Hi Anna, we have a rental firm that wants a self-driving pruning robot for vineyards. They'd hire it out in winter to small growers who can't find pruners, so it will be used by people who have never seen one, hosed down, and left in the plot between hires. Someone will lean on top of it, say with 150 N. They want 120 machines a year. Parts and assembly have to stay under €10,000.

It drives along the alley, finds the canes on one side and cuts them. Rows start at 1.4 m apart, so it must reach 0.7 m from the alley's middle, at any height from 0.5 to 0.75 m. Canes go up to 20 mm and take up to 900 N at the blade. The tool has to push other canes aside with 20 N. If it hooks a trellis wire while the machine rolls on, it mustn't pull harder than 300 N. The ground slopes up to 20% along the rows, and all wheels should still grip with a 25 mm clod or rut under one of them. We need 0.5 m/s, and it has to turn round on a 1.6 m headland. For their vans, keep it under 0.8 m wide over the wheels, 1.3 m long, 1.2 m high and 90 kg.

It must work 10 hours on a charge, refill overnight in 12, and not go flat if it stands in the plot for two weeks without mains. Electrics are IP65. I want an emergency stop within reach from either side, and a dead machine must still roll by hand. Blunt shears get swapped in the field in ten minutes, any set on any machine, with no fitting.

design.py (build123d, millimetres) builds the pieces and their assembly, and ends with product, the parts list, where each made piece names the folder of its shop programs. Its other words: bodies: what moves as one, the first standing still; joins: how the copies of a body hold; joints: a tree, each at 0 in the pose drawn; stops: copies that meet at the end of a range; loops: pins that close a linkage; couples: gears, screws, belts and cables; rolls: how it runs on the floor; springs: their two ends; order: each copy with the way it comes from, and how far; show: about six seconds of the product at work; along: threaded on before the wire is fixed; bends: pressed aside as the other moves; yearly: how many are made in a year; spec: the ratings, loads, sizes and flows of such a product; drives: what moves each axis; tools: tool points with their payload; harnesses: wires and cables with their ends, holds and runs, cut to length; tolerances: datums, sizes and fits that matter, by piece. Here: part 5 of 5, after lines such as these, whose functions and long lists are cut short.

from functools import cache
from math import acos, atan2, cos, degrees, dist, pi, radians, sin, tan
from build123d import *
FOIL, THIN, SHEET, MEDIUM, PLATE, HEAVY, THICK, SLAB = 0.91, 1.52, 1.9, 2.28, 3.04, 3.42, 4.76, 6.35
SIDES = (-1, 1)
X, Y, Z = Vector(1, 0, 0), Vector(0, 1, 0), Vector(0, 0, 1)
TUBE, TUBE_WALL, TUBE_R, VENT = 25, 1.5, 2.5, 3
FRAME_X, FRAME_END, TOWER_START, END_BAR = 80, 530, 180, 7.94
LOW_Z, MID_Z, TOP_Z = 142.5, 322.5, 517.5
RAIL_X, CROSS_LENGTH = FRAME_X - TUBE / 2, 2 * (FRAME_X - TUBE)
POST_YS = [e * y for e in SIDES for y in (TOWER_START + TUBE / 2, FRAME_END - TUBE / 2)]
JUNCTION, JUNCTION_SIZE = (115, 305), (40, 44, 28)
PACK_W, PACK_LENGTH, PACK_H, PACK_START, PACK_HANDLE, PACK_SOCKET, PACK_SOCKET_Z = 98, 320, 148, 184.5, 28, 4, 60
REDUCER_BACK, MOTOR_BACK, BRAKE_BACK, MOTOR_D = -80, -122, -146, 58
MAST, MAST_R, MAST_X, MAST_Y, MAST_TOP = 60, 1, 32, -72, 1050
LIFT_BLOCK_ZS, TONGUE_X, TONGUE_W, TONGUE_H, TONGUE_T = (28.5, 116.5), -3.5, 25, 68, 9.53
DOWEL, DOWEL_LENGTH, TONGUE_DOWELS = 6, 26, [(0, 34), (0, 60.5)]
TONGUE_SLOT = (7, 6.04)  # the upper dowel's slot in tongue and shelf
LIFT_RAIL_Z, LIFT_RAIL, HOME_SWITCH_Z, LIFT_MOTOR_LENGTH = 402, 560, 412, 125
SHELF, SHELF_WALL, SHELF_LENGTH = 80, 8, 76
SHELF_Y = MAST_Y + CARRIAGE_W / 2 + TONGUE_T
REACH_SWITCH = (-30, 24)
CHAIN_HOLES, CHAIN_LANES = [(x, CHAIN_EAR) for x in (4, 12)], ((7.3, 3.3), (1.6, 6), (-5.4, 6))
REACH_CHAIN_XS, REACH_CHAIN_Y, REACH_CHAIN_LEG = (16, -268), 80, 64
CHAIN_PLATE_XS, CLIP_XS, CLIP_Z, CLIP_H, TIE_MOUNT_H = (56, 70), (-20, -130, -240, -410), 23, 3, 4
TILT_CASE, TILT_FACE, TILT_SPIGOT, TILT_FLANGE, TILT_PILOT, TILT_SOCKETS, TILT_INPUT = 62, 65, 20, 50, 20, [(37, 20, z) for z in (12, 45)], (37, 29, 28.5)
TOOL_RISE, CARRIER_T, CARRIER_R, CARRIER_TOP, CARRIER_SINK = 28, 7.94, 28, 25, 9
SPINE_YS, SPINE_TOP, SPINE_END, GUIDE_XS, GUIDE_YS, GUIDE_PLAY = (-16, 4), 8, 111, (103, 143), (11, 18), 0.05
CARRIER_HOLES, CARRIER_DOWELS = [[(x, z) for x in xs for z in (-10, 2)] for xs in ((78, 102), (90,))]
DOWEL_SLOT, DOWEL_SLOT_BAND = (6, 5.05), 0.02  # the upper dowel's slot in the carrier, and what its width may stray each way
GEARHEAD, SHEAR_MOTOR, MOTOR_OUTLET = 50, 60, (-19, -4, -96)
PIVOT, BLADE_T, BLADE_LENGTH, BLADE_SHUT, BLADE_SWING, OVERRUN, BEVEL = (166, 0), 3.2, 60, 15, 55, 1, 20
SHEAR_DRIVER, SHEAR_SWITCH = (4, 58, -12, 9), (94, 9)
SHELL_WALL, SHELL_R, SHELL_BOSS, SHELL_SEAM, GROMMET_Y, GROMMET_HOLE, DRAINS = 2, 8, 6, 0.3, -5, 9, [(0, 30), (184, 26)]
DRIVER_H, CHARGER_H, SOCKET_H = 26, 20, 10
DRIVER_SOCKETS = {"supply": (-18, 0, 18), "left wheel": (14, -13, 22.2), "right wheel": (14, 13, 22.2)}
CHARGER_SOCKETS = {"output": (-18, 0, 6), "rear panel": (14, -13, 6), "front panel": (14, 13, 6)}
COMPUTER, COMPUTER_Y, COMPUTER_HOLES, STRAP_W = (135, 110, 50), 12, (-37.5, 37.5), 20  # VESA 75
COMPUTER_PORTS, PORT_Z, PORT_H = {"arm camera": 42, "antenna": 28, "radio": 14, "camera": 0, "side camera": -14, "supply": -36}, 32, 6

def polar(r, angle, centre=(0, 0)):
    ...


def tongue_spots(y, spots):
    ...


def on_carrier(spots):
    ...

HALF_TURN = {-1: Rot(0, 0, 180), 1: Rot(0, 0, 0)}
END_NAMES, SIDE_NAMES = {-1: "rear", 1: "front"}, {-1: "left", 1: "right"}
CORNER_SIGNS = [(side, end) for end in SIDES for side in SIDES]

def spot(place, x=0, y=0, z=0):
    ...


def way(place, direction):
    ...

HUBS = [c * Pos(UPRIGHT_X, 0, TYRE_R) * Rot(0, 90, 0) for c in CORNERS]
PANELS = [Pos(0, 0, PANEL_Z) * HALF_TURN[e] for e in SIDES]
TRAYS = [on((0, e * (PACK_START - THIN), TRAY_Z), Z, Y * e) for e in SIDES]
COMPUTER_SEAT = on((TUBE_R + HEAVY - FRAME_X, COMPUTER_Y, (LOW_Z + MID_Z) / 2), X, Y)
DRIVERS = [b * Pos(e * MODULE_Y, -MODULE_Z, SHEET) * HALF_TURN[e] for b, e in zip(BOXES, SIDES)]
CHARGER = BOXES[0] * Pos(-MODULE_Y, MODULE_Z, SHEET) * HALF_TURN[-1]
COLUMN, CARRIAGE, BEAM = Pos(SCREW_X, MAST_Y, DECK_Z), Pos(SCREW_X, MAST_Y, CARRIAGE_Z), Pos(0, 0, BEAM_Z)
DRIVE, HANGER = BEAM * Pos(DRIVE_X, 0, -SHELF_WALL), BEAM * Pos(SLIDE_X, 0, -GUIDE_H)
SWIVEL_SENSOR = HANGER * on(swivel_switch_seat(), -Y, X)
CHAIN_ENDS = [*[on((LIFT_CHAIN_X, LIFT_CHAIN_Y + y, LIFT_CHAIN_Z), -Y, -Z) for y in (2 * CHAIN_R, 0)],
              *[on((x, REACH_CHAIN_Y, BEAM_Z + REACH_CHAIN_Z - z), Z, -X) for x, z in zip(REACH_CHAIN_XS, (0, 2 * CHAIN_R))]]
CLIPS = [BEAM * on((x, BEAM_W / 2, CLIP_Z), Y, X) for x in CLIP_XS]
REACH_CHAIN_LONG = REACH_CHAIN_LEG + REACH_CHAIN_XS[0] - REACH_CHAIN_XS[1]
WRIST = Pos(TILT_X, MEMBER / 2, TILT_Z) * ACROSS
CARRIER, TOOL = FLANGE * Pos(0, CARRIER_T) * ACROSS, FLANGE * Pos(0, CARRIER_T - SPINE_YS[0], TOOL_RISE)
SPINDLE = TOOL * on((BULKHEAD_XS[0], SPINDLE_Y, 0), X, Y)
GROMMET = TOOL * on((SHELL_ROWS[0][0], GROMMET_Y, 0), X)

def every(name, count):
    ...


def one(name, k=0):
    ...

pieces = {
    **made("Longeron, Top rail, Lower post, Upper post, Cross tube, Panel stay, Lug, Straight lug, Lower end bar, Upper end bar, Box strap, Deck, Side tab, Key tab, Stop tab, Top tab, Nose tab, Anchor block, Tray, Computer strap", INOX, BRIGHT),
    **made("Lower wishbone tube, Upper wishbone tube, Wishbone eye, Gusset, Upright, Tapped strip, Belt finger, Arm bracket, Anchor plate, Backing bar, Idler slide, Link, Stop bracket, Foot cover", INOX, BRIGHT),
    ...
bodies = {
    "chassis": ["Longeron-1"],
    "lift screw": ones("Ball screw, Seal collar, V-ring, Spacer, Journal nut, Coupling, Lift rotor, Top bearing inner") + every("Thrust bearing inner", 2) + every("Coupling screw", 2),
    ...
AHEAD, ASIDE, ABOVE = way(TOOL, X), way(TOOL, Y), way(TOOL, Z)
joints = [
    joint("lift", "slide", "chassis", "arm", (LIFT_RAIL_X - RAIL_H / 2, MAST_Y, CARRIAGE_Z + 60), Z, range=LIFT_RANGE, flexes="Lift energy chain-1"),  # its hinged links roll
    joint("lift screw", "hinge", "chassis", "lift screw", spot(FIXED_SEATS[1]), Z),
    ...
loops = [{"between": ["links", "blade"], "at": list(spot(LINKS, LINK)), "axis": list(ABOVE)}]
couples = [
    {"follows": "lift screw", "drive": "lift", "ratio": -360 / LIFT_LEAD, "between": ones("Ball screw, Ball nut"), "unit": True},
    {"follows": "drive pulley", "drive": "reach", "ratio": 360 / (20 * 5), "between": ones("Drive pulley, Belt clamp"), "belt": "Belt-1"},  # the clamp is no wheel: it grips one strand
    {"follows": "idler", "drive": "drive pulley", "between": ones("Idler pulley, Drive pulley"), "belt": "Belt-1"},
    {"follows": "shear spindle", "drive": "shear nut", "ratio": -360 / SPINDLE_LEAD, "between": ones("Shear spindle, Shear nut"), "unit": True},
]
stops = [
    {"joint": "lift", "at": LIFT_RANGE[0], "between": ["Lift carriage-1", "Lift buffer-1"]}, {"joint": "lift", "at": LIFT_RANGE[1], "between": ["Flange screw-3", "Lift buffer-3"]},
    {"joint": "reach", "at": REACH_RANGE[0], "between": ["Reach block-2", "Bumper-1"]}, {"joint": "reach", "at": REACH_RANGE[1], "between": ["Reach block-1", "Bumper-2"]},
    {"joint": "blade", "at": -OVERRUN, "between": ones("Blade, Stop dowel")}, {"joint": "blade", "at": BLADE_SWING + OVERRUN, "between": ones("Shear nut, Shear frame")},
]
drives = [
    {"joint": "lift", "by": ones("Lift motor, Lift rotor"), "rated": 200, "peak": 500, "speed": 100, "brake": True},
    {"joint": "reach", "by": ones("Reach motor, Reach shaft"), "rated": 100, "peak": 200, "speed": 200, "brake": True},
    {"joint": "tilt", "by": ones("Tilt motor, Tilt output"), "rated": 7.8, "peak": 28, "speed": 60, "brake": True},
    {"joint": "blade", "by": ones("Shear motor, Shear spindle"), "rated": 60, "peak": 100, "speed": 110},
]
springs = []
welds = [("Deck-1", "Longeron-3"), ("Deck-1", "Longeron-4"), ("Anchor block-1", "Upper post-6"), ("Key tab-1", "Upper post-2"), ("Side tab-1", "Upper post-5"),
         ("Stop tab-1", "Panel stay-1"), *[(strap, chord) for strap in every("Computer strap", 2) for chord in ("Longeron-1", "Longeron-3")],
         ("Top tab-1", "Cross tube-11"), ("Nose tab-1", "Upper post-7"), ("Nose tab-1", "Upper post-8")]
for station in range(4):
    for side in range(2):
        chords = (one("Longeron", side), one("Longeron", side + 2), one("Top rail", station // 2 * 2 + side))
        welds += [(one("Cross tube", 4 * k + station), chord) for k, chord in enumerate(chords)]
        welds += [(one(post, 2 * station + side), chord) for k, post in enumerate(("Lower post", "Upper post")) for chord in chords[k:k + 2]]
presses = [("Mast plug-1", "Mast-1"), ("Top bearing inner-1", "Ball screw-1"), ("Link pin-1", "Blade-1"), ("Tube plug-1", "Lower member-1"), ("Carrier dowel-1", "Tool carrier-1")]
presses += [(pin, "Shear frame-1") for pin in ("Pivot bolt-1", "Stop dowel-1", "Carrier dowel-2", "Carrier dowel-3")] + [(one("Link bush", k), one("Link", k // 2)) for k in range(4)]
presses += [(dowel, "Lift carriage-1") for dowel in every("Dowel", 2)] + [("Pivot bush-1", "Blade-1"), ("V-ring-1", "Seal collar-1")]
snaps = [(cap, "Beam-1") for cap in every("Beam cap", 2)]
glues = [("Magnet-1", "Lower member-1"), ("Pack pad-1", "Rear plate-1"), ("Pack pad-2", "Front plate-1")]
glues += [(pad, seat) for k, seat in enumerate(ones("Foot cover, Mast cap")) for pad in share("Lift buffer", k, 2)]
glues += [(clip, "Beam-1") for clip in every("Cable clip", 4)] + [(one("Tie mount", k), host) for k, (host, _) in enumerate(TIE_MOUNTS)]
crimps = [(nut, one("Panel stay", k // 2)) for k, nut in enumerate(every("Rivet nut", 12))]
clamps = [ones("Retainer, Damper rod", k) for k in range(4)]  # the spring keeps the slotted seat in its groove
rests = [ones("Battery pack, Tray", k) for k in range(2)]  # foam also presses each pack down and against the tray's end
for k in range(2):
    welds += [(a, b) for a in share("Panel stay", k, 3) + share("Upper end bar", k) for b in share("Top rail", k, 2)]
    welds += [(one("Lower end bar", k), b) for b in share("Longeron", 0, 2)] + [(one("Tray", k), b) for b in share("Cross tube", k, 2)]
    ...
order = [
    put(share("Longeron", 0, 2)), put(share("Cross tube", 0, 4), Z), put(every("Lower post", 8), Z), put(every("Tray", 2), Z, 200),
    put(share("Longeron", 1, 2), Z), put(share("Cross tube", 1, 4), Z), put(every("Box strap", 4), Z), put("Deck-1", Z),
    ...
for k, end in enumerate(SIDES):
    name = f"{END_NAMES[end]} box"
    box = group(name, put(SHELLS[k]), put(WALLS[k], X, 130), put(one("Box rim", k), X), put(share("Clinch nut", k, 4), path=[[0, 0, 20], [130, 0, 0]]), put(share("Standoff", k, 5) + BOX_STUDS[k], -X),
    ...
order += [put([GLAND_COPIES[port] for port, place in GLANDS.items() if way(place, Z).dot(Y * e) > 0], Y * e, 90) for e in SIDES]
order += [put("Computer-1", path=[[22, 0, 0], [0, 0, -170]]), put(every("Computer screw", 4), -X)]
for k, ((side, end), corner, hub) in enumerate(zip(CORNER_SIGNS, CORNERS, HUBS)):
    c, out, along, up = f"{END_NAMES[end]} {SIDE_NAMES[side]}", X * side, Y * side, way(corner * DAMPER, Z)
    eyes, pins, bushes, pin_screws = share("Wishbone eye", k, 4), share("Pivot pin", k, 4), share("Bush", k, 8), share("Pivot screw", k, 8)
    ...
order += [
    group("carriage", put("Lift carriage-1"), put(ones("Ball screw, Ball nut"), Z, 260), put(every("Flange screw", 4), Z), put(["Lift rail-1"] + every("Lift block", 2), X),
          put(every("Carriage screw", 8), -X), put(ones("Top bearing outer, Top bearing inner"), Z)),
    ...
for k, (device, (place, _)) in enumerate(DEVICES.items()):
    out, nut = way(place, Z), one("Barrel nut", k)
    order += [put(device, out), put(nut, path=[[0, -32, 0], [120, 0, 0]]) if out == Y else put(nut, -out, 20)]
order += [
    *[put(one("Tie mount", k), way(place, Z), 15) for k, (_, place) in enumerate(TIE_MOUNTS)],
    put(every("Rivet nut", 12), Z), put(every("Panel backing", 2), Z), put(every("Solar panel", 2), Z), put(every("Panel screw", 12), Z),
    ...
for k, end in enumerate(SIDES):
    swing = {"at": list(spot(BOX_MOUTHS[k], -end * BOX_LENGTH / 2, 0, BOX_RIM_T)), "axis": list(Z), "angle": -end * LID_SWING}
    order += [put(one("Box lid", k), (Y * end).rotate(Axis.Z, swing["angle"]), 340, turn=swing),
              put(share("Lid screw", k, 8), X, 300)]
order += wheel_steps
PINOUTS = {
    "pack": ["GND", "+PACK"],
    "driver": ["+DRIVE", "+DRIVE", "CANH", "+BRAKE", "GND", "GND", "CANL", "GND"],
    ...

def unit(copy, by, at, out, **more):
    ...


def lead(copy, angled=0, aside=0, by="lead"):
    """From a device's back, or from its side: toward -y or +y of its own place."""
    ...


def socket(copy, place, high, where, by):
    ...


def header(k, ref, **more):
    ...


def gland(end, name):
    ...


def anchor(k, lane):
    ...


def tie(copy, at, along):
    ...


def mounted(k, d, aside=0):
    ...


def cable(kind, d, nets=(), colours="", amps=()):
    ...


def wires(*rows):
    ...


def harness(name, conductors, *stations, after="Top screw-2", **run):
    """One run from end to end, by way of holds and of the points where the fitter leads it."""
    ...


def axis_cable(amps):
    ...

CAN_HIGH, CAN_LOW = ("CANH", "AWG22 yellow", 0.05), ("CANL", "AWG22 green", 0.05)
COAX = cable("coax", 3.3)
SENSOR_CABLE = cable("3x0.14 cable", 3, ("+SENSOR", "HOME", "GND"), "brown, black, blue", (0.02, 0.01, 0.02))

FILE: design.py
WHEEL_CABLE = cable("10x0.14 screened robot cable", 7.6, ("PHASE_U", "PHASE_V", "BRAKE", "+5V", "TRACK_U", "PHASE_W", "BRAKE_LOW", "GND", "TRACK_V", "TRACK_W"),
                    "red 1 mm2, black 1 mm2, pink, brown, green, blue 1 mm2, grey, white, yellow, violet", (6.5, 6.5, 0.3, 0.05, 0.01, 6.5, 0.3, 0.05, 0.01, 0.01))
LINK_CABLE = cable("8x0.5 twisted-pair cable", 7.6, PINOUTS["link"], "red, grey, pink, blue, brown, yellow, green, white", (4, 0.05, 0.05, 4, 0.4, 0.05, 0.05, 0.8))
SIDE_STOP_CABLE, MAST_STOP_CABLE = [cable("4x0.25 cable", 4.8, PINOUTS[name], "brown, blue, white, black", [0.1] * 4) for name in ("side stop", "mast stop")]
COMPUTER_CABLE = cable("4x0.5 twisted-pair cable", 6, PINOUTS["aux"], "brown, white, blue, black", (0.8, 0.05) * 2)
LAMP_CABLE = cable("2x0.34 cable", 4.8, PINOUTS["lamp"], "red, black", (0.13, 0.13))
PANEL_CABLE = cable("2x1 cable", 6, ("+PANEL", "GND"), "red, black", (1.7, 1.7))
PACK_CABLE = cable("2x4 cable", 9.8, PINOUTS["pack"], "black, red", (21, 21))
INLET_CABLE = cable("2x0.5 cable", 4.8, PINOUTS["inlet"], "red, black", (4, 4))
TOOL_CABLE = cable("4x0.34 twisted-pair robot cable", 6, PINOUTS["tool"], "brown 1.3 mm2, white, blue 1.3 mm2, black", (8.6, 0.05) * 2)
MOTOR_WIRES = wires(*[(f"PHASE_{k}", f"AWG18 {colour} PTFE", 7.4) for k, colour in zip("UVW", ("red", "black", "white"))],
                    *[(net, f"AWG26 {colour} PTFE", 0.02) for net, colour in (("+5V", "green"), ("GND", "blue"), ("HALL_U", "yellow"), ("HALL_V", "brown"), ("HALL_W", "grey"))])

harnesses = []
for k, e in enumerate(SIDES):
    box, driver = END_NAMES[e].capitalize(), (one("Wheel driver", k), DRIVERS[k], DRIVER_H)
    harnesses += [
        harness(f"{box} pack", PACK_CABLE, header(k, "J1", mm2=4), gland(e, "pack"),
                unit(one("Battery pack", k), "M23 2", spot(TRAYS[k], THIN - PACK_SOCKET, 0, THIN + PACK_SOCKET_Z), Y * -e, exit=list(Z))),
        harness(f"{box} driver", wires(*[("+DRIVE", "AWG16 red silicone", 6.8)] * 2, CAN_HIGH, ("+BRAKE", "AWG20 orange silicone", 0.6),
                                       *[("GND", "AWG16 black silicone", 6.8)] * 2, CAN_LOW, ("GND", "AWG20 black silicone", 0.6)),
                header(k, "J2"), socket(*driver, DRIVER_SOCKETS["supply"], "Mini-Fit 2x4"), cover="twisted"),
    ]
    for n, s in enumerate(SIDES):
        port, corner = f"{SIDE_NAMES[s]} wheel", 2 * k + n
        harnesses.append(harness(f"{box} {port}", WHEEL_CABLE, socket(*driver, DRIVER_SOCKETS[port], "Mini-Fit 2x5"), gland(e, port), (s * 45, e * 172, 356), (s * 85, e * 166, 344), (s * 115, e * 190, 260),
                                 unit(one("Brake and encoder", corner), "M17 10", spot(HUBS[corner] * HALF_TURN[-s * e], 0, 34, BRAKE_BACK + 13), Y * -e)))

ports = {name: (unit("Computer-1", "M12 4" if name == "supply" else "SMA", spot(COMPUTER_SEAT, COMPUTER[0] / 2 + PORT_H, y, PORT_Z), Y, keyed="labelled"),
                mounted(11 + n // 2, 6.2 if name == "supply" else 3.5, -SIDES[n % 2]))
         for n, (name, y) in enumerate(COMPUTER_PORTS.items())}
charger = {name: socket("Solar charger-1", CHARGER, CHARGER_H, where, "Mini-Fit 2x1") for name, where in CHARGER_SOCKETS.items()}
panel_leads = [unit(one("Solar panel", k), "lead", spot(p, JUNCTION[0], JUNCTION[1] - JUNCTION_SIZE[1] / 2, -22), way(p, -Y)) for k, p in enumerate(PANELS)]
clips = [{"by": one("Cable clip", k), "at": list(spot(p, 0, 0, CLIP_H)), "along": list(-X)} for k, p in enumerate(CLIPS)]
harnesses += [
    harness("Charger", wires(("+SOLAR", "AWG18 red silicone", 2.5), ("GND", "AWG18 black silicone", 2.5)), header(0, "J11"), charger["output"], cover="twisted"),
    harness("Computer", COMPUTER_CABLE, header(1, "J5"), gland(1, "computer"), (-22, 152, 390), *ports["supply"][::-1]),
    harness("Link", LINK_CABLE, header(0, "J6"), gland(-1, "link"), (-35, -105, 376), (-64, -30, 362),
            tie("Longeron-3", (-RAIL_X, 22, MID_Z + TUBE / 2 + 4), Y), (-15, 115, 352), gland(1, "link"), header(1, "J6")),
    harness("Key", cable("2x0.34 cable", 4.8, PINOUTS["key"], "red, brown", (0.4, 0.4)), header(0, "J10"), gland(-1, "key"), lead("Key switch-1")),
    harness("Side stop", SIDE_STOP_CABLE, header(0, "J7"), gland(-1, "side stop"), mounted(5, 4.8), mounted(6, 4.8), lead("Stop button-1")),
    harness("Mast stop", MAST_STOP_CABLE, header(0, "J13"), gland(-1, "mast stop"), (45, -140, 468), (78, -100, 468), *[mounted(k, 4.8) for k in range(7, 11)], lead("Stop button-2")),
    harness("Inlet", INLET_CABLE, header(1, "J12"), gland(1, "inlet"), lead("Charge socket-1", angled=-1)),
    harness("Front lamp", LAMP_CABLE, header(1, "J8"), gland(1, "lamp"), lead("Lamp-1", angled=-1)),
    harness("Side lamp", LAMP_CABLE, header(1, "J9"), gland(1, "side lamp"), lead("Lamp-2")),
    harness("Front camera", COAX, *ports["camera"], (-45, 135, 450), (-50, 192, 495), *[tie("Top rail-3", (1.8 - CROSS_LENGTH / 2, y, TOP_Z - 5), Y) for y in (270, 430)],
            (-20, 495, 497), lead("Camera-1", angled=1)),
    harness("Side camera", COAX, *ports["side camera"], (-35, 140, 400), lead("Camera-2")),
    harness("Aerial", COAX, *ports["antenna"], lead("Antenna-1", aside=-3)),
    harness("Radio", COAX, *ports["radio"], lead("Antenna-1", aside=3)),
    harness("Rear panel", PANEL_CABLE, charger["rear panel"], gland(-1, "rear panel"), (-58, -162, 468), mounted(2, 6), panel_leads[0]),
    harness("Front panel", PANEL_CABLE, charger["front panel"], gland(-1, "front panel"), (55, -140, 435), mounted(3, 6),
            *[tie("Longeron-4", (FRAME_X + 3.2, y, MID_Z), Y) for y in (30, 130)], tie("Upper post-6", (FRAME_X + 3.2, POST_YS[2], 450), Z), panel_leads[1]),
    harness("Lift", axis_cable(2.5), header(0, "J3"), gland(-1, "lift"), mounted(0, 6), unit("Lift motor-1", "M12 power 4", spot(COLUMN, -30, 0, -105), -X, exit=list(-Y))),
    harness("Lift home", SENSOR_CABLE, unit("Lift motor-1", "M8 3", spot(COLUMN, -30, 0, -80), -X, exit=list(-Y)), mounted(1, 3), (-52, -140, 395),
            unit("Lift sensor-1", "lead", (MAST_X - MAST / 2 - 22, MAST_Y, HOME_SWITCH_Z), -X)),
    harness("Reach", axis_cable(1.7), header(1, "J3"), gland(1, "reach"), anchor(0, 2), anchor(1, 2), (60, 68, 452), (120, 60, 446), unit("Reach motor-1", "M12 power 4", spot(DRIVE, 25, 0, -48), X)),
    harness("Reach home", SENSOR_CABLE, unit("Reach motor-1", "M8 3", spot(DRIVE, -25, 0, -48), -X, exit=list(Y)), unit("Reach sensor-1", "lead", spot(BEAM * Pos(*REACH_SWITCH), 8, 0, -4.5), X)),
    harness("Tool", TOOL_CABLE, header(1, "J4", amps=13), gland(1, "tool"), *[anchor(k, 1) for k in range(3)], *[tuple(spot(p, x, CHAIN_LANES[1][0])) for p, x in zip(CHAIN_ENDS[2:], (REACH_CHAIN_LONG, REACH_CHAIN_LEG))],
            anchor(3, 1), mounted(4, 6), unit("Tilt motor-1", "M12 power 4", spot(WRIST, *TILT_SOCKETS[0]), X, keyed="pins in, sockets out")),
    harness("Shears", TOOL_CABLE, unit("Tilt motor-1", "M12 power 4", spot(WRIST, *TILT_SOCKETS[1]), X, keyed="pins in, sockets out", exit=list(-Z), after="Top screw-2"),
            (-350, -45, 385), (-312, -58, 440), (-365, -69, 492),  # the loop takes up the tilt
            {"by": "Grommet-1", "at": list(spot(GROMMET, 0, 0, SHELL_WALL / 2)), "along": list(AHEAD)}, unit("Shear driver-1", "lead", spot(TOOL, SHEAR_DRIVER[0], GROMMET_Y), -AHEAD),
            after="Shell screw-1"),
    harness("Breakaway", SENSOR_CABLE, unit("Tilt motor-1", "M8 3", spot(WRIST, *TILT_INPUT), X), (-345, -30, 452), (-312, -34, 445), unit("Breakaway sensor-1", "lead", spot(SWIVEL_SENSOR, 8, 0, 4.5), X)),
    harness("Shear motor", MOTOR_WIRES, unit("Shear driver-1", "solder", spot(TOOL, SHEAR_DRIVER[0], 5, -4), -AHEAD, row=list(ABOVE), pitch=2.2),  # sealed with silicone
            unit("Shear motor-1", "lead", spot(SPINDLE, *MOTOR_OUTLET), AHEAD), after="Shell screw-1"),
    harness("Shear home", SENSOR_CABLE, unit("Shear driver-1", "solder", spot(TOOL, SHEAR_DRIVER[1], 5, SPINE_TOP + 3), AHEAD, row=list(ASIDE), pitch=2.2),
            unit("Shear sensor-1", "lead", spot(TOOL, SHEAR_SWITCH[0] - 8, 7.5, SPINE_TOP + 3), -AHEAD), after="Shell screw-1"),
    harness("Arm camera", COAX, *ports["arm camera"], (-15, 120, 430), (25, 135, 468), anchor(0, 0), anchor(1, 0), (46, 52, 490), (26, 46, 524), *clips, lead("Camera-3", by="SMA")),
]

# The upper end of each dowel's slot, where its width is toleranced
TONGUE_SLOT_END = polar(TONGUE_SLOT[0] / 2, 90, TONGUE_DOWELS[1])
SLOT_ENDS = {"Tool carrier": (*polar(DOWEL_SLOT[0] / 2, 90, on_carrier(CARRIER_DOWELS)[1]), CARRIER_T / 2), "Tongue": (*TONGUE_SLOT_END, TONGUE_T / 2),
             "Shelf": tongue_spots(SHELF_Y + SHELF_WALL / 2, [TONGUE_SLOT_END])[0]}

product = {
    "name": "Vineyard pruning robot",
    "yearly": 120,
    "pieces": pieces,
    "bodies": bodies,
    "joins": [[*pair, kind] for kind, pairs in (("weld", welds), ("press", presses), ("glue", glues), ("snap", snaps), ("clamp", clamps), ("crimp", crimps), ("rests", rests)) for pair in pairs],
    "joints": joints,
    "loops": loops,
    "couples": couples,
    "stops": stops,
    "springs": springs,
    "bends": [[brush, part] for brush in every("Slot brush", 2)
              for part in ["Tongue-1", *every("Tongue screw", 6), *every("Dowel", 2)]],  # screws and dowels pass inside the tongue
    "drives": drives,
    "tools": [{"on": "Hook-1", "at": list(spot(TOOL, *polar(BLADE_LENGTH, BLADE_SHUT, PIVOT))), "payload_kg": 0.5}],  # 2 kg on the wrist, less the shears
    "rolls": {"along": [0, 1, 0], "wheels": [[f"{END_NAMES[e]} {SIDE_NAMES[s]} wheel", one("Tyre", k)] for k, (s, e) in enumerate(CORNER_SIGNS)]},
    "harnesses": harnesses,
    "order": order,
    "tolerances": {name: {"features": [{"at": list(end), "size": [-DOWEL_SLOT_BAND, DOWEL_SLOT_BAND]}]} for name, end in SLOT_ENDS.items()},
    "show": [
        {"move": {"roll": 400, "reach": -200, "tilt": 20}, "seconds": 1.5},
        {"move": {"lift": 220, "reach": 100, "tilt": 35}, "seconds": 2.2},
        {"move": {"blade": BLADE_SWING}, "seconds": 0.5},
        {"move": {"blade": 0, "lift": 100, "reach": 0, "tilt": -20}, "seconds": 1.2},
        {"move": {"blade": BLADE_SWING}, "seconds": 0.5},
        {"move": {"blade": 0, "lift": 0, "tilt": 0}, "seconds": 1},
    ],
    "spec": {
        "grams": 80000, "volts": 25.6, "run_hours": 10,
        "watts": 90,  # the mean of a working day; all drives together take 900
        "ip": 65,  # boxes, packs and drives; frame, mast and shears are open and drain
    },
}
